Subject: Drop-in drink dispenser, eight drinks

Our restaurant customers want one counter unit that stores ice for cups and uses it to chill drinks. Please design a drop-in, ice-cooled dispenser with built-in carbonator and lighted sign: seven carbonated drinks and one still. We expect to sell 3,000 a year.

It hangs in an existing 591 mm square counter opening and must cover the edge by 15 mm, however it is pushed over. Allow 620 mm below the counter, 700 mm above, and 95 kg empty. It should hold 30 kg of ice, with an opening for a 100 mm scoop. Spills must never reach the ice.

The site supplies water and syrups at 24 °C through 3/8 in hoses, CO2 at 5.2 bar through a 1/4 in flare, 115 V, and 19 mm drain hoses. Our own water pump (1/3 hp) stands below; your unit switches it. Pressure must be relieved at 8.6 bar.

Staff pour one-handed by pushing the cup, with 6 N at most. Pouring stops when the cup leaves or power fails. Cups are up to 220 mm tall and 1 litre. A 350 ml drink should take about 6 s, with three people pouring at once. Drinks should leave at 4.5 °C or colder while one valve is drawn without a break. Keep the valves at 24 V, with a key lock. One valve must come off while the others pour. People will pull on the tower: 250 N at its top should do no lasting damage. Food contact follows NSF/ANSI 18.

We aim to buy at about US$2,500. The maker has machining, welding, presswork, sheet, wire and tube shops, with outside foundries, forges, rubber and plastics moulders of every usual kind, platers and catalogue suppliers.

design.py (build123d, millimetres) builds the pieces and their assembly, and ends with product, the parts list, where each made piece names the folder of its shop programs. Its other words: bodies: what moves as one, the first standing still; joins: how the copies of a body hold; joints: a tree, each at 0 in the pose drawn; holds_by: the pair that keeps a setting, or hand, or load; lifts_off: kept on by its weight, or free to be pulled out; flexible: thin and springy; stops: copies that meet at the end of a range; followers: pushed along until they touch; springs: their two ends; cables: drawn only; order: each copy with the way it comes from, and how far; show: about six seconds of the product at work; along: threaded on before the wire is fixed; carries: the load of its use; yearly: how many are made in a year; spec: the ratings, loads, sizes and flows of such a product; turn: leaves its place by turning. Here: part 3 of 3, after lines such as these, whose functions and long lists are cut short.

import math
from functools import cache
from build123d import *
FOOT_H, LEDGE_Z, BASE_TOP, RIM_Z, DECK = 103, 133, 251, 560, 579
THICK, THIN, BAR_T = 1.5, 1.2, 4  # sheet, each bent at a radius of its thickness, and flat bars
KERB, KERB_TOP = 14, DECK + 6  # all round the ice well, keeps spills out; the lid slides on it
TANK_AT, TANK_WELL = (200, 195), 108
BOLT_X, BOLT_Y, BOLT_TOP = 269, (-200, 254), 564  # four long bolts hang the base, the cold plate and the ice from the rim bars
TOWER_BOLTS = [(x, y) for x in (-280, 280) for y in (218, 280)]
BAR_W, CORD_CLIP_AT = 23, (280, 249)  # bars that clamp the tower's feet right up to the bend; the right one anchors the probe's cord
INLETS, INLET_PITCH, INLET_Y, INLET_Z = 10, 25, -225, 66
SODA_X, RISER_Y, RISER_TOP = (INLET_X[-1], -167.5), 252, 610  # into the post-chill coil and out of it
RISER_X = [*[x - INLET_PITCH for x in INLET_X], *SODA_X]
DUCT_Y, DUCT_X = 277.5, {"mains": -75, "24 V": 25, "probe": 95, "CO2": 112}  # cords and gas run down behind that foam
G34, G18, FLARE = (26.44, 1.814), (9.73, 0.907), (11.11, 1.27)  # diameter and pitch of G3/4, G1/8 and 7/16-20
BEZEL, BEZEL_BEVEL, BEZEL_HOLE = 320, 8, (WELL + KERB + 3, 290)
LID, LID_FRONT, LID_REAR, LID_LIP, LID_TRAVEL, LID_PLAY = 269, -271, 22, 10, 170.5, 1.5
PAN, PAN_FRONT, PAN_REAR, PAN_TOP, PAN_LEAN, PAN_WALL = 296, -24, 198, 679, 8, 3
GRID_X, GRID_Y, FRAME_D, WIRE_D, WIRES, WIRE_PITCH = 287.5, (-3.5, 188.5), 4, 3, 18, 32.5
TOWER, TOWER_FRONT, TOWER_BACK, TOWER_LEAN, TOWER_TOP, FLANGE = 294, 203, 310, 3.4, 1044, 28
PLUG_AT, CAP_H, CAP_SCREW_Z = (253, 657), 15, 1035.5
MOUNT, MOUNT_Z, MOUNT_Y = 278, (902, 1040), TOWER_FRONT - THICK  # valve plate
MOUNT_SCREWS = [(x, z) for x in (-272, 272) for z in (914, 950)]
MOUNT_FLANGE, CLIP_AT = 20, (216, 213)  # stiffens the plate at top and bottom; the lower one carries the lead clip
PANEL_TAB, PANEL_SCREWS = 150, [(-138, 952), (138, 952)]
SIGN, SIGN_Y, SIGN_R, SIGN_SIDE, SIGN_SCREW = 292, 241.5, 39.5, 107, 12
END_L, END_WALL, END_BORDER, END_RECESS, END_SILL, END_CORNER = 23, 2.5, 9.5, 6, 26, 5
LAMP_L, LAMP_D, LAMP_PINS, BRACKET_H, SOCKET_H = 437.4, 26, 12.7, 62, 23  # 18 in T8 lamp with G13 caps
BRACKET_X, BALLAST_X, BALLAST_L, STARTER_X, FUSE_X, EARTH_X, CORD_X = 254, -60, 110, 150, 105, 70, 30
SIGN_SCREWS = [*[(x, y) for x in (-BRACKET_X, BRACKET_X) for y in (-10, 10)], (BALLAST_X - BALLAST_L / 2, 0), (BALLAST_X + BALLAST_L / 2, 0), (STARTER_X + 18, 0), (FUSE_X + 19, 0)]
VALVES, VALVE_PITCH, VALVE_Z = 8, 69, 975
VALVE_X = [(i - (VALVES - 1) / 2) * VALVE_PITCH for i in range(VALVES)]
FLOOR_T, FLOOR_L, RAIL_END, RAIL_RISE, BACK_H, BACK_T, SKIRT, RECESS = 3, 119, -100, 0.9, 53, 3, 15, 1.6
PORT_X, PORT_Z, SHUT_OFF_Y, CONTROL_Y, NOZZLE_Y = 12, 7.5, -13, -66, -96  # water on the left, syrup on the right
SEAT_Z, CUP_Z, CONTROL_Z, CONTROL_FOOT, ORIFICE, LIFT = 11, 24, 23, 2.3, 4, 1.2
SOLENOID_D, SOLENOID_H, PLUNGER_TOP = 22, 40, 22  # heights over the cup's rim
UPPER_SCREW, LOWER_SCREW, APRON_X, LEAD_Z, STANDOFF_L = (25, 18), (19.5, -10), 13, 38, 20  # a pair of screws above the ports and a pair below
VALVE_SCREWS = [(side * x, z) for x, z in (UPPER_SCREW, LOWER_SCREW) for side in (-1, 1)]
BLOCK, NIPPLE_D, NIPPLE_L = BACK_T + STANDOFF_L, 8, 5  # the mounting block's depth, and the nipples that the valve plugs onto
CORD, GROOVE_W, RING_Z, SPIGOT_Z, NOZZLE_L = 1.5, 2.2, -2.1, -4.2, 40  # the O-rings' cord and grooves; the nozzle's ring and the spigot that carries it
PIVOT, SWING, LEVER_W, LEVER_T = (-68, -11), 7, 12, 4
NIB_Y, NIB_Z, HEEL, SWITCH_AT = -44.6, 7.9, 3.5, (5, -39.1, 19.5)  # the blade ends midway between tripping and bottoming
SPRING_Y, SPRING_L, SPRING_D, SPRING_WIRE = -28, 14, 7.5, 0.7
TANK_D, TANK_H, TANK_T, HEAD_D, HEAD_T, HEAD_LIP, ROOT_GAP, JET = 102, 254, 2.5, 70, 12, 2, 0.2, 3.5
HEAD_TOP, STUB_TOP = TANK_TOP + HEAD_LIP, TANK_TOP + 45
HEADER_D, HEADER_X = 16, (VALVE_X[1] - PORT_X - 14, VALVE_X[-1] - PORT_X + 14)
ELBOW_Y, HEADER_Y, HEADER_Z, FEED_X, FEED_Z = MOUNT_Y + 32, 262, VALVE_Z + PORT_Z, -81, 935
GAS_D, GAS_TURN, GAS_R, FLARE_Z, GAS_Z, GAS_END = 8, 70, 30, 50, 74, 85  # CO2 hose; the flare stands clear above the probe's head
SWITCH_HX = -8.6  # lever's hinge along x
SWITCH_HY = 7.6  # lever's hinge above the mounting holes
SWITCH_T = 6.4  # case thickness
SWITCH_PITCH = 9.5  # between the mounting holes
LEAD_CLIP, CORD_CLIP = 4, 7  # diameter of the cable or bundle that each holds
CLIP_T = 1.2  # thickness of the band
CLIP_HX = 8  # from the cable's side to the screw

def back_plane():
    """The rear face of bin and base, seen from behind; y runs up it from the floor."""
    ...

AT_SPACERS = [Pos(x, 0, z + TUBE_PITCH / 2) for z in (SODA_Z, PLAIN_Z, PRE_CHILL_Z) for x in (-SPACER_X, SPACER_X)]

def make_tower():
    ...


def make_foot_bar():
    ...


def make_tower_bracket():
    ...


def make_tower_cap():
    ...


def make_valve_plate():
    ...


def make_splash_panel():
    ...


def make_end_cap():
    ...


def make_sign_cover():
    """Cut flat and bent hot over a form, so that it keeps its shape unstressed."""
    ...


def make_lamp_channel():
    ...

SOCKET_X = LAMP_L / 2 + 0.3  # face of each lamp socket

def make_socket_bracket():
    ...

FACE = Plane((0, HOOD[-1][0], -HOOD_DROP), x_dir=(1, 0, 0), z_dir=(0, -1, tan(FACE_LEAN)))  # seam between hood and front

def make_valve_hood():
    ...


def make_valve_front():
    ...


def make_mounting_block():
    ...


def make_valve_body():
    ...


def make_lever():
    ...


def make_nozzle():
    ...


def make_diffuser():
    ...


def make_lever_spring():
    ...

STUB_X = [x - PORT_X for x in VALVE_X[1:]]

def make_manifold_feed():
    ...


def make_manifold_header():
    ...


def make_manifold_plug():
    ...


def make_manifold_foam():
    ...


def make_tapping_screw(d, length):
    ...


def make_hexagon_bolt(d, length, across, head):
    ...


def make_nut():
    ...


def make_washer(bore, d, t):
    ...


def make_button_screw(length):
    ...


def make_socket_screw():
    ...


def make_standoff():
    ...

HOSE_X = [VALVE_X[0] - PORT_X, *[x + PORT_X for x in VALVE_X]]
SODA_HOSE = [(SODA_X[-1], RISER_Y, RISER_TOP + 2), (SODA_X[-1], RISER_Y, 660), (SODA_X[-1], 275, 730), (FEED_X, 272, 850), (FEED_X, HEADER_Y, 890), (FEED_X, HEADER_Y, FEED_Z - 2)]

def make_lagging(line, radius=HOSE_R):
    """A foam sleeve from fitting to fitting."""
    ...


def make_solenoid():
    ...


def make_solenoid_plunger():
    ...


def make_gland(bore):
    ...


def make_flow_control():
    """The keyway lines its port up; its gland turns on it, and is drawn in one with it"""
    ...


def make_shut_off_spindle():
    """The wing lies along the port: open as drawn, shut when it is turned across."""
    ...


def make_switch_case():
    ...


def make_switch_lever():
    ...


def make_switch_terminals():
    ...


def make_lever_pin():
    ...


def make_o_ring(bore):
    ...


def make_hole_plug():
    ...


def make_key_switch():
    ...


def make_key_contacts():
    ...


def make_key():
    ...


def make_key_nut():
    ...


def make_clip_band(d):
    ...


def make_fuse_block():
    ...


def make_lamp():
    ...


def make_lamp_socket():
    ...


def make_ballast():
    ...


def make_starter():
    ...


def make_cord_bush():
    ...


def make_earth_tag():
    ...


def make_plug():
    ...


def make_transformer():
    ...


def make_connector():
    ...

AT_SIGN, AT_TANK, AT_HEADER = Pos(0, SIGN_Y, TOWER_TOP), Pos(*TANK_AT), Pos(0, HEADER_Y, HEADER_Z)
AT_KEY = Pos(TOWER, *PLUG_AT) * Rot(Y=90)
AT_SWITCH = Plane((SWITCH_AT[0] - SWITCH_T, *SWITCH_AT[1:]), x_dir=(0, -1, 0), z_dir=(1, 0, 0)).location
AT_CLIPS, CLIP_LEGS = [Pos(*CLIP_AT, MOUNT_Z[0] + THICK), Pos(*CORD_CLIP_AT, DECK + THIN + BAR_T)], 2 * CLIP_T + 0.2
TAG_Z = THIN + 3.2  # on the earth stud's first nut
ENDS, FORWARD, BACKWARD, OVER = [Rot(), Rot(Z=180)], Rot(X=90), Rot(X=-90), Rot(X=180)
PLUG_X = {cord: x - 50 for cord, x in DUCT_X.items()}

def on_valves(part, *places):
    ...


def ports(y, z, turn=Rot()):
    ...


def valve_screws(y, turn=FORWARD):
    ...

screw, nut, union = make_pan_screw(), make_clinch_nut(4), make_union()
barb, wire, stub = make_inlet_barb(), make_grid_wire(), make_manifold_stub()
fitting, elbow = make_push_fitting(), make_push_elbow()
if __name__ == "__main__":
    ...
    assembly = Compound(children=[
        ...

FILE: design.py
        Location() * make_lagging(SODA_HOSE),  # Soda lagging-1
        AT_HEADER * make_manifold_header(),  # Manifold header-1
        AT_HEADER * make_manifold_foam(),  # Manifold foam-1
        *[Pos(x, 0, HEADER_Z) * stub for x in STUB_X],  # Manifold stub
        Pos(FEED_X, HEADER_Y) * make_manifold_feed(),  # Manifold feed-1
        *[AT_HEADER * Pos(x, 0) * Rot(Y=turn) * make_manifold_plug() for x, turn in zip(HEADER_X, (90, -90))],  # Manifold plug
        *[Pos(x, MOUNT_Y, HEADER_Z) * BACKWARD * fitting for x in STUB_X],  # Water fitting
        *[Pos(x, MOUNT_Y, HEADER_Z) * BACKWARD * elbow for x in HOSE_X],  # Elbow
        Location() * make_tower(),  # Tower-1

        *[Pos(x, TOWER_FRONT + THIN, z) * BACKWARD * nut for x, z in MOUNT_SCREWS],  # Tower nut
        *[Pos(0, SIGN_Y, CAP_SCREW_Z) * end * Pos(TOWER - THIN, 0) * Rot(Y=-90) * nut for end in ENDS],  # Tower nut
        *[Pos(x, (front + rear) / 2, DECK + THIN) * make_foot_bar() for (x, front), (_, rear) in (TOWER_BOLTS[:2], TOWER_BOLTS[2:])],  # Foot bar
        *[Pos(side * (TOWER - THIN - BAR_T / 2), 0, DECK + THIN + BAR_T) * make_tower_bracket() for side in (-1, 1)],  # Tower bracket
        *[Pos(*at, DECK + THIN + BAR_T) * make_button_screw(16) for at in TOWER_BOLTS],  # Tower screw
        Pos(-TOWER, *PLUG_AT) * Rot(Y=-90) * make_hole_plug(),  # Hole plug-1
        AT_KEY * make_key_switch(),  # Key switch-1
        AT_KEY * make_key_contacts(),  # Key contacts-1
        AT_KEY * make_key(),  # Key-1
        AT_KEY * Pos(0, 0, -THIN) * make_key_nut(),  # Key switch nut-1
        Location() * make_valve_plate(),  # Valve plate-1
        *on_valves(nut, *valve_screws(THICK, BACKWARD)),  # Plate nut
        *[Pos(x, TOWER_FRONT, z) * BACKWARD * nut for x, z in PANEL_SCREWS],  # Plate nut
        Pos(*CLIP_AT, MOUNT_Z[0]) * OVER * nut,  # Clip nut-1
        AT_CLIPS[0] * Rot(Z=-90) * Pos(-LEAD_CLIP / 2 - CLIP_HX, 0) * make_clip_band(LEAD_CLIP),  # Lead clip-1
        AT_CLIPS[1] * Pos(-CORD_CLIP / 2 - CLIP_HX, 0) * make_clip_band(CORD_CLIP),  # Cord clip-1
        *[at * Pos(0, 0, CLIP_LEGS) * make_washer(4.3, 9, 0.8) for at in AT_CLIPS],  # Clip washer
        *[at * Pos(0, 0, CLIP_LEGS + 0.8) * screw for at in AT_CLIPS],  # Clip screw
        *[Pos(x, MOUNT_Y, z) * FORWARD * screw for x, z in MOUNT_SCREWS],  # Plate screw
        Location() * make_splash_panel(),  # Splash panel-1
        *[Pos(x, MOUNT_Y - THIN, z) * FORWARD * screw for x, z in PANEL_SCREWS],  # Panel screw
        Location() * make_tower_cap(),  # Tower cap-1
        *[Pos(0, SIGN_Y, CAP_SCREW_Z) * end * Pos(TOWER + THIN, 0) * Rot(Y=90) * screw for end in ENDS],  # Cap screw
        *[AT_SIGN * Pos(*at, -THIN) * OVER * nut for at in SIGN_SCREWS],  # Cap nut
        *on_valves(make_mounting_block()),  # Mounting block
        *on_valves(make_standoff(), *valve_screws(-BACK_T)),  # Standoff
        *on_valves(make_gland(6.1), *ports(SHUT_OFF_Y, CONTROL_Z)),  # Shut-off gland

        *on_valves(make_shut_off_spindle(), *ports(SHUT_OFF_Y, CONTROL_Z)),  # Shut-off

        *on_valves(make_o_ring(NIPPLE_D), *ports(-BLOCK - GROOVE_W / 2, PORT_Z, FORWARD)),  # Inlet O-ring
        *on_valves(make_valve_body()),  # Valve body
        *on_valves(make_socket_screw(), *valve_screws(-BLOCK - BACK_T)),  # Valve screw
        *on_valves(make_valve_hood()),  # Valve hood
        *on_valves(make_valve_front(), FACE.location),  # Valve front
        *on_valves(make_lever()),  # Lever
        *on_valves(make_lever_pin(), Pos(-10, *PIVOT) * Rot(Y=90)),  # Lever pin
        *on_valves(make_lever_spring(), Pos(0, SPRING_Y, -SPRING_L)),  # Lever spring
        *on_valves(make_switch_case(), AT_SWITCH),  # Microswitch
        *on_valves(make_switch_terminals(), AT_SWITCH),  # Microswitch tabs
        *on_valves(make_switch_lever(), AT_SWITCH),  # Microswitch blade
        *on_valves(make_tapping_screw(2.2, 13), *[AT_SWITCH * Pos(side * SWITCH_PITCH / 2, 0) * OVER for side in (-1, 1)]),  # Switch screw
        *on_valves(make_solenoid(), *ports(NOZZLE_Y, CUP_Z)),  # Solenoid
        *on_valves(make_solenoid_plunger(), *ports(NOZZLE_Y, CUP_Z)),  # Plunger
        *on_valves(make_flow_control(), *ports(CONTROL_Y, CONTROL_Z)),  # Flow control
        *on_valves(make_o_ring(31), Pos(0, NOZZLE_Y, RING_Z)),  # Nozzle O-ring
        *on_valves(make_diffuser(), Pos(0, NOZZLE_Y)),  # Diffuser
        *on_valves(make_nozzle(), Pos(0, NOZZLE_Y)),  # Nozzle
        AT_SIGN * make_lamp_channel(),  # Lamp channel-1
        *[AT_SIGN * end * Pos(0, 0, THIN) * make_socket_bracket() for end in ENDS],  # Socket bracket
        *[AT_SIGN * end * Pos(SOCKET_X, 0, THIN + BRACKET_H) * make_lamp_socket() for end in ENDS],  # Lamp socket
        AT_SIGN * Pos(0, 0, THIN + BRACKET_H + SOCKET_H) * make_lamp(),  # Lamp-1
        AT_SIGN * Pos(BALLAST_X, 0, THIN) * make_ballast(),  # Ballast-1
        AT_SIGN * Pos(STARTER_X, 0, THIN) * make_starter(),  # Starter-1
        AT_SIGN * Pos(CORD_X, 0) * OVER * make_cord_bush(),  # Cord bush-1
        AT_SIGN * Pos(FUSE_X, 0, THIN) * make_fuse_block(),  # Fuse block-1
        AT_SIGN * Pos(EARTH_X, 0, -THIN) * OVER * make_hexagon_bolt(4, 12, 7, 2.8),  # Earth stud-1
        *[AT_SIGN * Pos(EARTH_X, 0, z) * make_nut() for z in (THIN, TAG_Z + 1.7)],  # Earth nut
        AT_SIGN * Pos(EARTH_X, 0, TAG_Z) * make_earth_tag(),  # Earth tag-1
        AT_SIGN * Pos(EARTH_X, 0, TAG_Z + 0.8) * make_washer(4.1, 7.6, 0.9),  # Lock washer-1
        *[AT_SIGN * Pos(*at, THIN + t) * screw for at, t in zip(SIGN_SCREWS, [THIN] * 4 + [1.5, 1.5, 2, 2])],  # Sign screw
        *[AT_SIGN * end * Pos(SOCKET_X - 9, 0, THIN + BRACKET_H + 3) * make_tapping_screw(3.5, 9.5) for end in ENDS],  # Socket screw
        AT_SIGN * make_sign_cover(),  # Sign cover-1
        *[AT_SIGN * end * Plane.YZ.offset(SIGN - END_L).location * make_end_cap() for end in ENDS],  # End cap
        *[AT_SIGN * end * Pos(SIGN, 0, SIGN_SCREW) * Rot(Y=90) * make_tapping_screw(4.2, 9.5) for end in ENDS],  # End cap screw
        Pos(PLUG_X["mains"], RISER_Y) * make_plug(),  # Mains plug-1
        Pos(PLUG_X["24 V"], RISER_Y) * make_transformer(),  # Transformer-1
        Pos(PLUG_X["probe"], RISER_Y) * make_connector(),  # Pump connector-1
    ])


# ---------------------------------------------------------------- product
STEEL, ZINC, EACH = "stainless steel 304", "galvanised steel DX51D", range(1, VALVES + 1)
X, Y, Z, NX, NY, NZ = [1, 0, 0], [0, 1, 0], [0, 0, 1], [-1, 0, 0], [0, -1, 0], [0, 0, -1]
SYRUP_COILS, SYRUP_HOSES = ([f"Syrup {kind} {letter}" for letter in "ABCDEFGH"] for kind in ("coil", "hose"))
HOSES = ["Plain water hose", *SYRUP_HOSES]
LAGGED = {line: line.replace("hose", "lagging").replace("line", "lagging") for line in ("Tank outlet line", "Tank inlet line", *HOSES[:4], *HOSES[:3:-1], "Soda hose")}


def copies(name, last, first=1):
    return [f"{name}-{i}" for i in range(first, last + 1)]


def pair(name, i):
    return copies(name, 2 * i, 2 * i - 1)


def made(material, finish, *names):
    return {name: {"folder": name.lower().replace(" ", "_").replace("-", "_"), "material": material, "finish": finish} for name in names}


def bought(name, material, finish, grams, *threads):
    listed = [{"male": male, "d": d, "pitch": pitch, "from": [0, 0, z0], "to": [0, 0, z1]} for male, d, pitch, z0, z1 in threads]
    return {"bought": name, "material": material, "finish": finish, "grams": grams, **({"threads": listed} if listed else {})}


def stainless(name, grade=STEEL):
    return {"bought": name, "material": grade, "finish": "stainless steel"}


def put(names, way=Z, travel=40):
    return {"put": [names] if isinstance(names, str) else names, "from": way, "travel": travel}


def formed(name, how):
    return {"put": [name], "in_place": how}


def group(name, first, steps, way=Z, travel=40):
    return [{"group": name, "steps": [{"put": [first] if isinstance(first, str) else first}, *steps]}, put("@" + name, way, travel)]


def in_valve(i, x, y, z):
    return [VALVE_X[i - 1] + x, MOUNT_Y + y, VALVE_Z + z]


def in_sign(x, y, z):
    return [x, SIGN_Y + y, TOWER_TOP + z]


def cable(d, colour, *points):
    return {"d": d, "finish": colour + " rubber", "through": [["frame", at, way] for at, way in points]}


def backward(points):
    return [(at, [-v for v in way]) for at, way in points[::-1]]


def lead(i, live):
    """From the tower, through the block of valve i, to a push-on terminal on the switch's common tab or on the return tab of a coil."""
    x = 1.5 if live else -1.5
    way_in = [(in_valve(i, x, 14, LEAD_Z), NY), (in_valve(i, x, -12, LEAD_Z), NY)]
    return [*way_in, (in_valve(i, 1.8, SWITCH_AT[1] + 8, 29.9), NZ)] if live else [*way_in, (in_valve(i, -6, -75, COIL_TOP + 2), NY), (in_valve(i, -PORT_X, NOZZLE_Y + 4, COIL_TOP), NZ)]


def up_the_chase(cord, aside=0):
    return [([PLUG_X[cord] + 15 + (cord == "mains"), RISER_Y + 3 * aside, 8], X), *[([DUCT_X[cord] + aside, DUCT_Y, z], Z) for z in (70, 600)]]


def through_clip(aside):
    x, y, z = CLIP_AT[0], CLIP_AT[1] + LEAD_CLIP / 2 + CLIP_HX, MOUNT_Z[0] + THICK + CLIP_T + LEAD_CLIP / 2 + aside
    return [([x - 25, 280, 850], Z), ([x - 14, y + 18, z + 10], NY), ([x - 5, y, z], X), ([x + 5, y, z], X), ([x + 12, y + 18, z + 16], Y)]


CORD_GRIP = [([CORD_CLIP_AT[0] - CORD_CLIP / 2 - CLIP_HX, CORD_CLIP_AT[1] + y, DECK + THIN + BAR_T + CLIP_T + CORD_CLIP / 2], NY) for y in (8, -8)]
KEY_TABS = [[TOWER - 33, PLUG_AT[0] + y, PLUG_AT[1]] for y in (-4, 4)]
CORD_END, COIL_TOP = in_sign(CORD_X, 0, 14), CUP_Z + SOLENOID_H + 6
SOCKET_LEADS = [[in_sign(side * (SOCKET_X - 16), y, THIN + BRACKET_H + 1.5) for y in (-8, 8)] for side in (-1, 1)]
CABLES = [
    # 24 VAC: transformer, key switch, then each valve's microswitch in series with its two coils, and one common return
    cable(2, "black", *up_the_chase("24 V", -2), *through_clip(-1), ([235, 280, 860], NZ), (KEY_TABS[1], X)),
    cable(2, "black", (KEY_TABS[0], NX), ([245, 270, 720], Z), ([262, 262, 1000], Z), *lead(VALVES, True)),
    cable(2, "white", *up_the_chase("24 V", 2), *through_clip(1), ([207, 236, 985], Z), *lead(VALVES, False)),
    *[cable(2, "black" if live else "white", *backward(lead(i + 1, live)), (in_valve(i, VALVE_PITCH / 2, 22 + 4 * live, LEAD_Z), NX), *lead(i, live)) for i in EACH[:-1] for live in (True, False)],
    *[cable(2, "red", (in_valve(i, 1.8, SWITCH_AT[1] - 0.8, 29.9), Z), (in_valve(i, 2, -80, COIL_TOP + 7), NY), (in_valve(i, PORT_X, NOZZLE_Y - 4, COIL_TOP), NZ)) for i in EACH],
    *[cable(2, colour, (in_valve(i, PORT_X, NOZZLE_Y + y, COIL_TOP), Z), (in_valve(i, -PORT_X, NOZZLE_Y + y, COIL_TOP), NZ)) for i in EACH for colour, y in (("red", -4), ("white", 4))],
    # the motor switch in the level probe's head lies in series with the pump's motor
    cable(7, "black", *up_the_chase("probe"), ([130, 294, 625], X), ([240, 290, 605], X), *CORD_GRIP, ([245, 210, 568], NZ), ([TANK_AT[0] + 15, TANK_AT[1], HEAD_TOP + 38], NX)),
    # sign: live, fuse, ballast, filament, starter, filament, neutral; channel and tower cap are earthed at the stud
    cable(7.2, "black", *up_the_chase("mains"), ([69, 278, 860], Z), ([69, 236, 950], Z), ([69, 236, 985], Z), (in_sign(CORD_X, 0, -12), Z), (CORD_END, Z)),
    cable(2, "black", (CORD_END, Z), (in_sign(EARTH_X, 0, 28), X), (in_sign(FUSE_X - 13, 0, 10), X)),
    cable(2, "black", (in_sign(FUSE_X + 10, 7, 10), Y), (in_sign(EARTH_X, 20, 14), NX), (in_sign(BALLAST_X + BALLAST_L / 2 - 12, 8, 15), NX)),
    cable(2, "black", (in_sign(BALLAST_X - BALLAST_L / 2 + 12, -8, 15), NX), (SOCKET_LEADS[0][0], NX)),
    cable(2, "red", (SOCKET_LEADS[0][1], X), (in_sign(0, 22, 45), X), (in_sign(STARTER_X - 12, 6, 8), X)),
    cable(2, "red", (in_sign(STARTER_X, 12, 8), Y), (in_sign(STARTER_X + 25, 20, 45), X), (SOCKET_LEADS[1][1], X)),
    cable(2, "white", (CORD_END, Z), (in_sign(STARTER_X, -20, 55), X), (SOCKET_LEADS[1][0], X)),
    cable(2, "green", (CORD_END, Z), (in_sign(EARTH_X - 16, 0, TAG_Z + 2), X)),
]
INLET_COILS = [f"{name}-1" for name in ("Plain water coil", *SYRUP_COILS, "Pre-chill coil")]
COILS = [*INLET_COILS, "Post-chill coil-1"]
LAYERS = [INLET_COILS[1:-1], COILS[-1:], INLET_COILS[:1], INLET_COILS[-1:]]
FIXINGS = VALVES * len(VALVE_SCREWS)
RODS = [*copies("Base bolt", 2), *copies("Rear bolt", 2)]
CLINCHED = {"Left rim bar-1": copies("Bar nut", 3), "Right rim bar-1": copies("Bar nut", 6, 4), "Tower-1": copies("Tower nut", 6),
            "Valve plate-1": [*copies("Plate nut", FIXINGS + len(PANEL_SCREWS)), "Clip nut-1"], "Tower cap-1": copies("Cap nut", len(SIGN_SCREWS))}
HARD = "stainless steel 420"  # hardened, for what cuts or presses into sheet
SHUT_OFF = "quarter-turn plug shut-off cartridge with wing handle, M12x1 gland with O-ring, EPDM-jacketed plug, 10 bar"
SOLENOID = "solenoid valve operator 24 VAC 8 W, M16x1 with O-ring, spring-closed plunger with EPDM seal, opens a 4 mm seat against 7 bar"
SWITCH = "subminiature microswitch with lever, 20 x 10, 5 A, tab 2.8"
KEY_SWITCH = "panel key switch 19 mm double-D, on-off with detents, 4 A 125 V"
PLUNGERS = [(2 * i - 1 + k, f"{liquid} {i}", i, x) for i in EACH for k, (liquid, x) in enumerate((("water", -PORT_X), ("syrup", PORT_X)))]
FACE_WAY, BACK_WAY = list(FACE.z_dir), list(back_plane().z_dir)


def block_steps(i):
    return [put([gland, plug]) for gland, plug in zip(pair("Shut-off gland", i), pair("Shut-off", i))]


def valve_steps(i):
    return [
        put([f"Microswitch-{i}", f"Microswitch tabs-{i}", f"Microswitch blade-{i}"]), put(pair("Switch screw", i), NX, 14),
        put(pair("Solenoid", i)[:1] + pair("Plunger", i)[:1]), put(pair("Solenoid", i)[1:] + pair("Plunger", i)[1:]), put(pair("Flow control", i)),
        put(f"Lever spring-{i}", NZ), {"put": [f"Lever-{i}"], "path": [[0, -HEEL - 0.3, 0], [0, 0, -40]]}, put(f"Lever pin-{i}", NX),
        put(pair("Inlet O-ring", i), Y), put(f"Nozzle O-ring-{i}", NZ), put(f"Diffuser-{i}", NZ),
        {**put(f"Nozzle-{i}", NZ), "turn": {"at": in_valve(i, 0, NOZZLE_Y, 0), "axis": Z, "angle": -30}}]


def through_the_front(name, inward):
    return {"put": [name] if isinstance(name, str) else name, "path": [[0, 0, 28], [inward, 0, 0], [0, -130, 0]]}


product = {
    "name": "Drop-in ice-cooled drink dispenser with carbonator",
    "yearly": 3000,
    "pieces": {
        **made("HDPE", "black plastic", "Base", "Bin"),
        **made("aluminium A356", "aluminium", "Cold plate"),
        **made(STEEL, "stainless steel", *SYRUP_COILS, "Plain water coil", "Pre-chill coil", "Post-chill coil", "Coil spacer", "Inlet barb", "Inlet tie",
               "Bolt sleeve", "Bolt plate", "Left rim bar", "Right rim bar", "Bezel", "Lid", "Lid guide", "Lid tab", "Grid frame", "Grid wire",
               "Tank bottom", "Tank top", "Tank head", "Spray tube", "Spray jet", "Dip tube", "Tank inlet line", "Tank outlet line", "Manifold header", "Manifold stub", "Manifold feed",
               "Manifold plug", "Tower", "Foot bar", "Tower bracket", "Tower cap", "Valve plate", "Splash panel", "Lever spring"),
        **made(ZINC, "zinc steel", "Rear cover", "Lamp channel", "Socket bracket"),
        **made("ABS", "black plastic", "Drip pan", "End cap", "Valve hood", "Valve front"),
        **made("acetal (POM)", "black plastic", "Mounting block", "Valve body", "Nozzle", "Diffuser"),
        **made("PBT-GF30", "black plastic", "Lever"),
        **made("PC", "white plastic", "Sign cover"),
        **made("PVC", "white plastic", "Drain tube"),
        **made("foam", "black foam", "Inlet gasket", "Deck gasket", "Drain gasket", "Tank insulation"),  # soft closed-cell EPDM sponge
        **made("foam", "#e3d59a plastic", "Base foam", "Bin foam", "Chase foam", "Manifold foam"),  # rigid polyurethane
        "Bin gasket": bought("self-adhesive closed-cell EPDM sponge strip 12 x 12, food grade, cut to length and butt-glued", "foam", "black foam", 35),
        "Rivet nut": bought("blind rivet nut M6, flat head, sheet 3-5.5, stainless", STEEL, "stainless steel", 4.7, (False, 6, 1, -10, -16.5)),
        **{name: stainless(f"ROD M6x{BOLT_TOP + BAR_T - foot}") for name, foot in (("Base bolt", LEDGE_Z), ("Rear bolt", FOOT_H))},
        "Sleeve nut": bought("countersunk sleeve nut M6 x 25, hexagon socket, head 12, stainless", STEEL, "stainless steel", 6, (False, 6, 1, -6, -25)),
        "Bar nut": stainless("CLINCH M6", HARD),
        **{f"{use} nut": stainless("CLINCH M4", HARD) for use in ("Tower", "Plate", "Clip", "Cap")},
        **{f"{use} screw": stainless(f"ISO7380 M6x{length}") for use, length in (("Cover", 20), ("Tab", 12), ("Tower", 16))},
        "Earth stud": stainless("ISO4017 M4x12"),
        "Earth nut": stainless("ISO4032 M4"),
        "Lock washer": bought("spring lock washer M4, DIN 127 B, 4.1 x 7.6 x 0.9", STEEL, "stainless steel", 0.2),
        **{f"{use} screw": stainless("ISO7045 M4x8") for use in ("Plate", "Panel", "Cap", "Sign", "Clip")},
        "Valve screw": stainless("ISO4762 M4x10"),
        "Standoff": bought("hexagon standoff M4 x 20, male 8 and female 10, 7 across flats, stainless", STEEL, "stainless steel", 6, (True, 4, 0.7, 0, -8), (False, 4, 0.7, STANDOFF_L, STANDOFF_L - 10)),
        "Switch screw": stainless("TAPPING 2.2x13"),
        "Socket screw": stainless("TAPPING 3.5x9.5", HARD),
        "End cap screw": stainless("TAPPING 4.2x9.5", HARD),
        "Lever pin": bought("knurled dowel pin 3 x 20, one end knurled to 3.25 over 3 mm, stainless", STEEL, "stainless steel", 1.1),
        **{f"{use} O-ring": {"bought": f"ORING {bore}x{CORD}", "material": "rubber EPDM", "finish": "black rubber"} for use, bore in (("Nozzle", 31), ("Inlet", NIPPLE_D))},
        "Bin drain": bought("G3/4 drain with strainer and 19 mm hose tail", "PP", "black plastic", 18, (True, *G34, 0, -26)),  # flange and thread are bedded in food-grade neutral silicone
        "Drain funnel": bought("PVC solvent-weld tundish for 25 mm pipe", "PVC", "white plastic", 15),
        "Drain tail": bought("PVC solvent-weld hose tail, 25 mm pipe to 19 mm hose", "PVC", "white plastic", 15),
        "Level probe": bought("carbonator level control: stainless float, snap-action motor switch 115 V 1/3 hp in its head, earthed, M20x1.5 with O-ring", STEEL, "black plastic", 140, (True, 20, 1.5, 0, -HEAD_T)),
        "CO2 check valve": bought("spring check valve, G1/8 with O-ring to 1/4 in male flare, stainless", STEEL, "stainless steel", 50, (True, *G18, 0, -7), (True, *FLARE, FLARE_Z, FLARE_Z + 10)),
        "CO2 elbow": bought("push-in swivel elbow, 1/4 in female flare to 8 mm tube, EPDM O-rings, 10 bar", "acetal (POM)", "grey plastic", 8, (False, *FLARE, FLARE_Z + 1, FLARE_Z + 10)),
        "CO2 hose": {**bought("polyethylene gas tube 8 x 5, cut to length", "LDPE", "white plastic", 22), "flexible": True},
        "CO2 inlet": bought("push-in adaptor, 8 mm tube to 1/4 in male flare, EPDM O-rings, 10 bar", STEEL, "stainless steel", 30),
        "Water check valve": bought("double check valve for carbonators, push-in for 10 mm steel tube, food grade, EPDM seals, 10 bar", "acetal (POM)", "grey plastic", 20),
        "Relief valve": bought("pressure relief valve 8.6 bar, G1/8 with O-ring, stainless", STEEL, "stainless steel", 40, (True, *G18, 0, -7)),
        "Union": bought("push-in union for 10 mm steel or plastic tube, food grade, EPDM O-rings, 10 bar", "acetal (POM)", "grey plastic", 8),
        "Water fitting": bought("push-in adaptor G1/8 to 10 mm steel or plastic tube, food grade, EPDM O-rings, 10 bar", "acetal (POM)", "grey plastic", 6, (True, *G18, 0, -6)),
        "Elbow": bought("push-in swivel elbow on a G1/8 stem adaptor, for 10 mm tube, food grade, EPDM O-rings, 10 bar", "acetal (POM)", "grey plastic", 8, (True, *G18, 0, -6)),
        **{hose: bought("polyethylene beverage tube 10 x 7, cut to length", "LDPE", "white plastic", 15) for hose in (*HOSES, "Soda hose")},
        **{sleeve: bought("closed-cell foam pipe insulation 10 x 6, cut to length", "foam", "black foam", 7) for sleeve in LAGGED.values()},
        "Hole plug": bought("hole plug 20 mm, flat head 24, panel 0.8 to 3.2", "pa66", "black plastic", 1.3),
        "Key switch": bought(KEY_SWITCH, "zinc", "chrome", 30, (True, 19, 1, 0, -14)),
        "Key contacts": bought(KEY_SWITCH, "pa66", "black plastic", 3),
        "Key": bought(KEY_SWITCH, "brass", "nickel", 10),
        "Key switch nut": bought("panel nut M19x1", "brass", "nickel", 5, (False, 19, 1, 0, -3)),
        "Microswitch": bought(SWITCH, "pbt", "black plastic", 1.3),
        "Microswitch tabs": bought(SWITCH, "brass", "silver-plated", 0.29),
        "Microswitch blade": bought(SWITCH, "stainless steel 301", "stainless steel", 0.15),
        "Solenoid": bought(SOLENOID, STEEL, "black plastic", 70, (True, 16, 1, 0, -6)),
        "Plunger": bought(SOLENOID, "stainless steel 430", "stainless steel", 17),
        "Flow control": bought("adjustable ceramic flow control cartridge, keyed EPDM-jacketed sleeve, swivel gland M12x1 with O-ring, self-locking screw", "acetal (POM)", "white plastic", 4, (True, 12, 1, 0, -5)),
        "Shut-off gland": bought(SHUT_OFF, "acetal (POM)", "white plastic", 1.5, (True, 12, 1, 0, -5)),
        "Shut-off": bought(SHUT_OFF, "acetal (POM)", "white plastic", 2.5),
        "Lamp": bought("fluorescent lamp T8 18 in, G13, 15 W", "glass", "white glass", 70),
        "Lamp socket": bought("G13 lamp socket 250 V 2 A", "PC V0", "white plastic", 9),
        "Ballast": bought("lamp ballast 115 V 60 Hz 15 W, thermally protected", "steel", "black paint", 350),
        "Starter": bought("glow starter FS-2 with its base", "PC V0", "white plastic", 15),
        "Fuse block": bought("covered fuse block with a fuse 5 x 20, T 1 A 250 V", "PC V0", "black plastic", 6),
        **{name: {**bought(f"nylon P-clip {d} mm, 10 wide, M4, black", "pa6", "black plastic", 0.6), "flexible": True} for name, d in (("Lead clip", LEAD_CLIP), ("Cord clip", CORD_CLIP))},
        "Clip washer": stainless("ISO7089 M4"),
        "Cord bush": bought("snap-in cord grip for a 1/2 in double-D hole", "pa6", "black plastic", 1.6),
        "Earth tag": bought("earth ring lug for 18 AWG", "copper", "tin", 0.7),
        "Mains plug": bought("earthed three-pin plug 115 V 10 A, moulded on its cord", "PVC", "black plastic", 40),
        "Transformer": bought("plug-in power supply, class 2 transformer 115 V to 24 VAC 75 VA, with thermal fuse", "PC V0", "black plastic", 900),
        "Pump connector": bought("three-pin cord connector 250 V 10 A", "pa66", "black plastic", 10),
    },
    "bodies": {"frame": [], "lid": ["Lid-1", *copies("Lid guide", 2)], "key": ["Key-1"],
               **{f"lever {i}": [f"Lever-{i}"] for i in EACH},
               **{f"switch {i}": [f"Microswitch blade-{i}"] for i in EACH},
               **{name: [f"Plunger-{n}"] for n, name, *_ in PLUNGERS},
               **{f"{name} shut-off": [f"Shut-off-{n}"] for n, name, *_ in PLUNGERS}},

    "joins": [
        *[[spacer, coil_, "weld"] for i, (upper, lower) in enumerate(zip(LAYERS, LAYERS[1:])) for spacer in pair("Coil spacer", i + 1) for coil_ in upper + lower],

        *[[piece, "Cold plate-1", "overmould"] for piece in (*COILS, *copies("Coil spacer", len(AT_SPACERS)))],  # the plate is cast round them
        ["Base foam-1", "Base-1", "overmould"], ["Bin foam-1", "Bin-1", "overmould"],  # injected through the fill holes, it rises and bonds in the skins
        *[[sleeve, "Bin foam-1", "overmould"] for sleeve in copies("Bolt sleeve", 4)], *[["Chase foam-1", piece, "overmould"] for piece in (*COILS, "Cold plate-1")],
        *[["Manifold foam-1", piece, "overmould"] for piece in ("Manifold header-1", "Manifold feed-1", *copies("Manifold stub", VALVES - 1))],
        *[[piece, coil_, "weld"] for i, coil_ in enumerate(INLET_COILS) for piece in (f"Inlet barb-{i + 1}", "Inlet tie-1")],  # TIG, as are the tank and the manifold
        *[[f"Bolt plate-{i + 1}", rod, "weld"] for i, rod in enumerate(RODS)],
        *[[f"Tower bracket-{i}", piece, "weld"] for i in (1, 2) for piece in ("Tower-1", f"Foot bar-{i}")],
        *[[nut_, sheet_, "press"] for sheet_, nuts in CLINCHED.items() for nut_ in nuts],
        *[[f"Rivet nut-{i}", "Base-1" if i < 3 else "Bin-1", "crimp"] for i in range(1, 5)],
        ["Tank insulation-1", "Bin-1", "press"], ["Drain gasket-1", "Bin drain-1", "press"], *[["Deck gasket-1", coil_, "press"] for coil_ in COILS],  # sponge, squeezed into its opening and round its tubes
        ["Bin gasket-1", "Cold plate-1", "glue"], ["Inlet gasket-1", "Inlet tie-1", "glue"],  # self-adhesive backs
        ["Tank bottom-1", "Cold plate-1", "rests"], ["Drip pan-1", "Bezel-1", "rests"], ["Grid frame-1", "Drip pan-1", "rests"],
        *[[wire_, "Grid frame-1", "weld"] for wire_ in copies("Grid wire", WIRES)], *[[guide, "Lid-1", "weld"] for guide in copies("Lid guide", 2)],  # resistance welds
        ["Drain funnel-1", "Drain tube-1", "glue"], ["Drain tail-1", "Drain tube-1", "glue"], ["Drain funnel-1", "Bin-1", "rests"],
        ["Tank top-1", "Tank bottom-1", "weld"], ["Spray jet-1", "Spray tube-1", "weld"], *[[piece, "Tank head-1", "weld"] for piece in ("Tank top-1", "Spray tube-1", "Dip tube-1")],
        *[[piece, "Manifold header-1", "weld"] for piece in [*copies("Manifold stub", VALVES - 1), *copies("Manifold plug", 2), "Manifold feed-1"]],
        # A toothed collet grips each tube in its push-in fitting, and an O-ring seals it
        *[[f"Union-{i + 1}", tube, "press"] for tubes in ([*COILS, "Post-chill coil-1", "Dip tube-1", "Manifold feed-1"],
          [f"{name}-1" for name in (*HOSES, "Tank inlet line", *["Tank outlet line", "Soda hose"] * 2)]) for i, tube in enumerate(tubes)],
        *[["Water check valve-1", tube, "press"] for tube in ("Spray tube-1", "Tank inlet line-1")], *[[end, "CO2 hose-1", "press"] for end in ("CO2 elbow-1", "CO2 inlet-1")],
        *[[f"Elbow-{i + 1}", f"{hose}-1", "press"] for i, hose in enumerate(HOSES)],
        *[[f"Water fitting-{i}", f"Manifold stub-{i}", "press"] for i in EACH[:-1]],
        ["Key contacts-1", "Key switch-1", "crimp"], ["Hole plug-1", "Tower-1", "snap"], ["Cord bush-1", "Lamp channel-1", "snap"], *[["Lamp-1", socket, "snap"] for socket in copies("Lamp socket", 2)],
        *[join for i in EACH for join in ([f"Lever pin-{i}", f"Valve body-{i}", "press"], [f"Valve front-{i}", f"Valve hood-{i}", "glue"], [f"Valve hood-{i}", f"Valve body-{i}", "snap"])],
        # The O-ring is stretched on its seat; the nozzle hangs on its bayonet, and the squeezed ring keeps it from turning back
        *[[piece, f"Nozzle O-ring-{i}", "press"] for i in EACH for piece in (f"Valve body-{i}", f"Nozzle-{i}")],
        *[[piece, f"Valve body-{i}", "press"] for i in EACH for piece in (f"Diffuser-{i}", *pair("Inlet O-ring", i))],
    ],
    "joints": [
        {"name": "lid", "type": "slide", "on": "frame", "moves": "lid", "at": [0, 0, KERB_TOP], "axis": Y, "range": [0, LID_TRAVEL], "lifts_off": True},
        {"name": "key", "type": "hinge", "on": "frame", "moves": "key", "at": [TOWER, *PLUG_AT], "axis": X, "range": [0, 90], "holds_by": ["Key switch-1", "Key-1"]},  # key and cylinder are one piece
        *[{"name": f"lever {i}", "type": "hinge", "on": "frame", "moves": f"lever {i}", "at": in_valve(i, 0, *PIVOT), "axis": X, "range": [0, SWING]} for i in EACH],
        *[{"name": f"switch {i}", "type": "hinge", "on": "frame", "moves": f"switch {i}", "at": in_valve(i, *(AT_SWITCH * Pos(SWITCH_HX, SWITCH_HY, SWITCH_T / 2)).position), "axis": NX, "range": [0, 10.5]} for i in EACH],
        *[{"name": name, "type": "slide", "on": "frame", "moves": name, "at": in_valve(i, x, NOZZLE_Y, CUP_Z), "axis": Z, "range": [0, LIFT]} for _, name, i, x in PLUNGERS],
        *[{"name": f"{name} shut-off", "type": "hinge", "on": "frame", "moves": f"{name} shut-off", "at": in_valve(i, x, SHUT_OFF_Y, CONTROL_Z), "axis": Z,
           "holds_by": [f"Shut-off gland-{n}", f"Shut-off-{n}"]} for n, name, i, x in PLUNGERS],
    ],
    "stops": [
        {"joint": "lid", "at": 0, "between": ["Lid-1", "Lid tab-1"]}, {"joint": "lid", "at": LID_TRAVEL, "between": ["Lid-1", "Tower-1"]},
        *[{"joint": f"lever {i}", "at": at, "between": [f"Lever-{i}", f"Valve body-{i}"]} for i in EACH for at in (0, SWING)],
        *[{"joint": name, "at": at, "between": [f"Plunger-{n}", other]} for n, name, i, _ in PLUNGERS for at, other in ((0, f"Valve body-{i}"), (LIFT, f"Solenoid-{n}"))],
    ],
    "followers": [{"joint": f"switch {i}", "between": [f"Microswitch blade-{i}", f"Lever-{i}"], "toward": -1} for i in EACH],
    "springs": [{"copy": f"Lever spring-{i}", "from": ["frame", in_valve(i, 0, SPRING_Y, 0)], "to": [f"lever {i}", in_valve(i, 0, SPRING_Y, -SPRING_L)]} for i in EACH],
    "cables": CABLES,
    "order": [
        # The foams and the cold plate have no way in: they are formed where they lie
        {"put": ["Base-1"]}, put("Base foam-1", Z, 260), put(copies("Rivet nut", 2), BACK_WAY),
        *group("cold plate", COILS, [put(copies("Coil spacer", len(AT_SPACERS)), NY, 430), put("Cold plate-1", Z, 440),
                                     put("Inlet tie-1", NZ, 60), put(copies("Inlet barb", INLETS), NZ), put("Bin drain-1", Z, 170)], Z, 220),
        put(["Inlet gasket-1", "Drain gasket-1"], NZ, 90), put("Bin gasket-1", Z, 380),
        *group("bin", "Bin-1", [put(copies("Bolt sleeve", 4), Z, 330), put("Bin foam-1", Z, 340), put(copies("Rivet nut", 4, 3), BACK_WAY)], Z, 370),
        *[step for bar in ("Left rim bar-1", "Right rim bar-1") for step in group(bar, bar, [put(CLINCHED[bar], NZ)])],
        *[step for i, rod in enumerate(RODS) for step in group(rod, rod, [put(f"Bolt plate-{i + 1}", NZ)], NZ, 470)], put(copies("Sleeve nut", 4)),
        formed("Chase foam-1", "poured"), put("Deck gasket-1", Z, 60),
        *group("tank", "Tank top-1", [put("Tank head-1"), put(["Spray tube-1", "Dip tube-1"], Z, 250), put("Spray jet-1", NZ, 110), put("Tank bottom-1", NZ, 130),
                                      put("Level probe-1", Z, 180), put(["CO2 check valve-1", "Relief valve-1"], Z, 75), put(["Water check valve-1", "Union-13", "CO2 elbow-1"])], Z, 350),
        put("Tank insulation-1", Z, 110), put("Bezel-1", Z, 60), put(copies("Lid tab", 2)), put(copies("Tab screw", 2)),
        *group("drain", "Drain tube-1", [put("Drain funnel-1")], Z, 450), put("Drain tail-1", NZ), put(copies("Union", len(RISER_X))),
        *group("tower", "Tower-1", [*[through_the_front(f"Foot bar-{i}", inward) for i, inward in ((1, 30), (2, -30))], put("Tower bracket-1", X), put("Tower bracket-2", NX),
                                    put(copies("Tower nut", 4), Y, 10), put("Tower nut-5", NX), put("Tower nut-6", X)], Z, 70),
        *[through_the_front(pair("Tower screw", i), inward) for i, inward in ((1, 30), (2, -30))],
        *[through_the_front(name, -30) for name in ("Cord clip-1", "Clip washer-2", "Clip screw-2")],
        put("Hole plug-1", NX), put(["Key switch-1", "Key contacts-1", "Key-1"], X), put("Key switch nut-1", NX),
        formed("CO2 hose-1", "threaded"), put("CO2 inlet-1", NZ),
        *[step for line, sleeve in LAGGED.items() for step in group(line, f"{line}-1", [{"put": [f"{sleeve}-1"], "along": f"{line}-1"}], Z, 30)],
        *group("valve bank", "Valve plate-1", [
            put(copies("Plate nut", FIXINGS + len(PANEL_SCREWS)), Y), put("Clip nut-1", NZ),
            put("Lead clip-1", Y), *[{"put": [name], "path": [[0, 0, 18], [0, 30, 0]]} for name in ("Clip washer-1", "Clip screw-1")],
            *[step for i in EACH for step in group(f"block {i}", f"Mounting block-{i}", block_steps(i), NY)], put(copies("Standoff", FIXINGS), NY),
            put(copies("Water fitting", VALVES - 1), Y), put(copies("Elbow", VALVES + 1), Y),
            *group("manifold", "Manifold header-1", [put(copies("Manifold stub", VALVES - 1), NY), put("Manifold feed-1", NZ), put("Manifold plug-1", NX), put("Manifold plug-2", X),
                                                     formed("Manifold foam-1", "poured"), put("Union-14", NZ)], Y)], Z, 160),
        put(copies("Plate screw", 4), NY, 12), *group("lid", "Lid-1", [put(copies("Lid guide", 2), NZ)]),
        put("Splash panel-1", NY), put(copies("Panel screw", 2), NY, 12),
        *[step for i in EACH for step in group(f"valve {i}", f"Valve body-{i}", valve_steps(i), NY)],
        *[{"put": [name for i in EACH for name in pair("Valve screw", 2 * i - upper)], "path": [[0, -12, 0], [0, 0, rise]]} for upper, rise in ((1, 70), (0, -70))],
        {"put": ["Drip pan-1"], "turn": {"at": [0, PAN_REAR + PAN_WALL, PAN_TOP], "axis": NX, "angle": 2.7}, "path": [[0, -100, 0], [0, 0, 40], [0, -300, 0]]},  # its front is lifted off the tabs
        *group("grid", "Grid frame-1", [put(copies("Grid wire", WIRES))]),
        *group("sign", "Tower cap-1", [
            put(CLINCHED["Tower cap-1"], NZ), put("Lamp channel-1"), put("Cord bush-1", NZ), put([*copies("Socket bracket", 2), "Ballast-1", "Starter-1", "Fuse block-1"]), put(copies("Sign screw", 8), Z, 12),
            put("Earth stud-1", NZ), put("Earth nut-1"), put("Earth tag-1"), put("Lock washer-1"), put("Earth nut-2"),
            put(copies("Lamp socket", 2)), put(copies("Socket screw", 2), Z, 12), put("Lamp-1"), put("Sign cover-1", Z, 140),
            put("End cap-1", X), put("End cap-2", NX), put("End cap screw-1", X), put("End cap screw-2", NX)]),
        put("Cap screw-1", X), put("Cap screw-2", NX),
        *[step for i in EACH for step in group(f"cover {i}", f"Valve hood-{i}", [put(f"Valve front-{i}", FACE_WAY)], Z, 80)],
        put("Mains plug-1", Y, 60), put(["Transformer-1", "Pump connector-1"], Y, 60), put("Rear cover-1", Y), put(copies("Cover screw", 4), BACK_WAY, 25),
    ],
    "show": [
        {"light": True, "seconds": 0.5}, {"move": {"lid": LID_TRAVEL}, "seconds": 1.2}, {"move": {"lid": 0}, "seconds": 1},
        *[{"move": {f"lever {i}": on * SWING, f"water {i}": on * LIFT, f"syrup {i}": on * LIFT}, "seconds": 0.6} for i in (1, 4, 7) for on in (1, 0)],
    ],
    # It stands on its feet as delivered; in use it hangs in the counter by its rim
    "carries": [{"on": ["Cold plate-1"], "newtons": 400}, {"on": ["Grid frame-1"], "newtons": 60}],
    "spec": {
        "size": [2 * BEZEL, 2 * BEZEL, 1190], "volts": 115, "watts": 95,
        "loads": [{"in": "Tank bottom-1", "bar": 8.6}, {"joint": "lever 4", "newtons": 60}],
        "flows": [
            {"of": "water", "bar": 5.2, "in": in_valve(2, -PORT_X, 40, PORT_Z), "out": in_valve(2, 0, NOZZLE_Y, -30), "open": {"water 2": LIFT}, "shut": {"water 2": 0}, "bore": 3.5},
            {"of": "syrup", "bar": 4, "in": [HOSE_X[2], ELBOW_Y, HEADER_Z - 30], "out": in_valve(2, 0, NOZZLE_Y, -30), "open": {"syrup 2": LIFT}, "shut": {"syrup 2": 0}, "bore": 3},
            {"of": "water", "bar": 5.2, "in": in_valve(2, -PORT_X, 40, PORT_Z), "out": in_valve(2, -PORT_X, -BLOCK - 15, PORT_Z), "open": {"water 2 shut-off": 0}, "shut": {"water 2 shut-off": 90}, "bore": 3.5},
        ],
    },
}
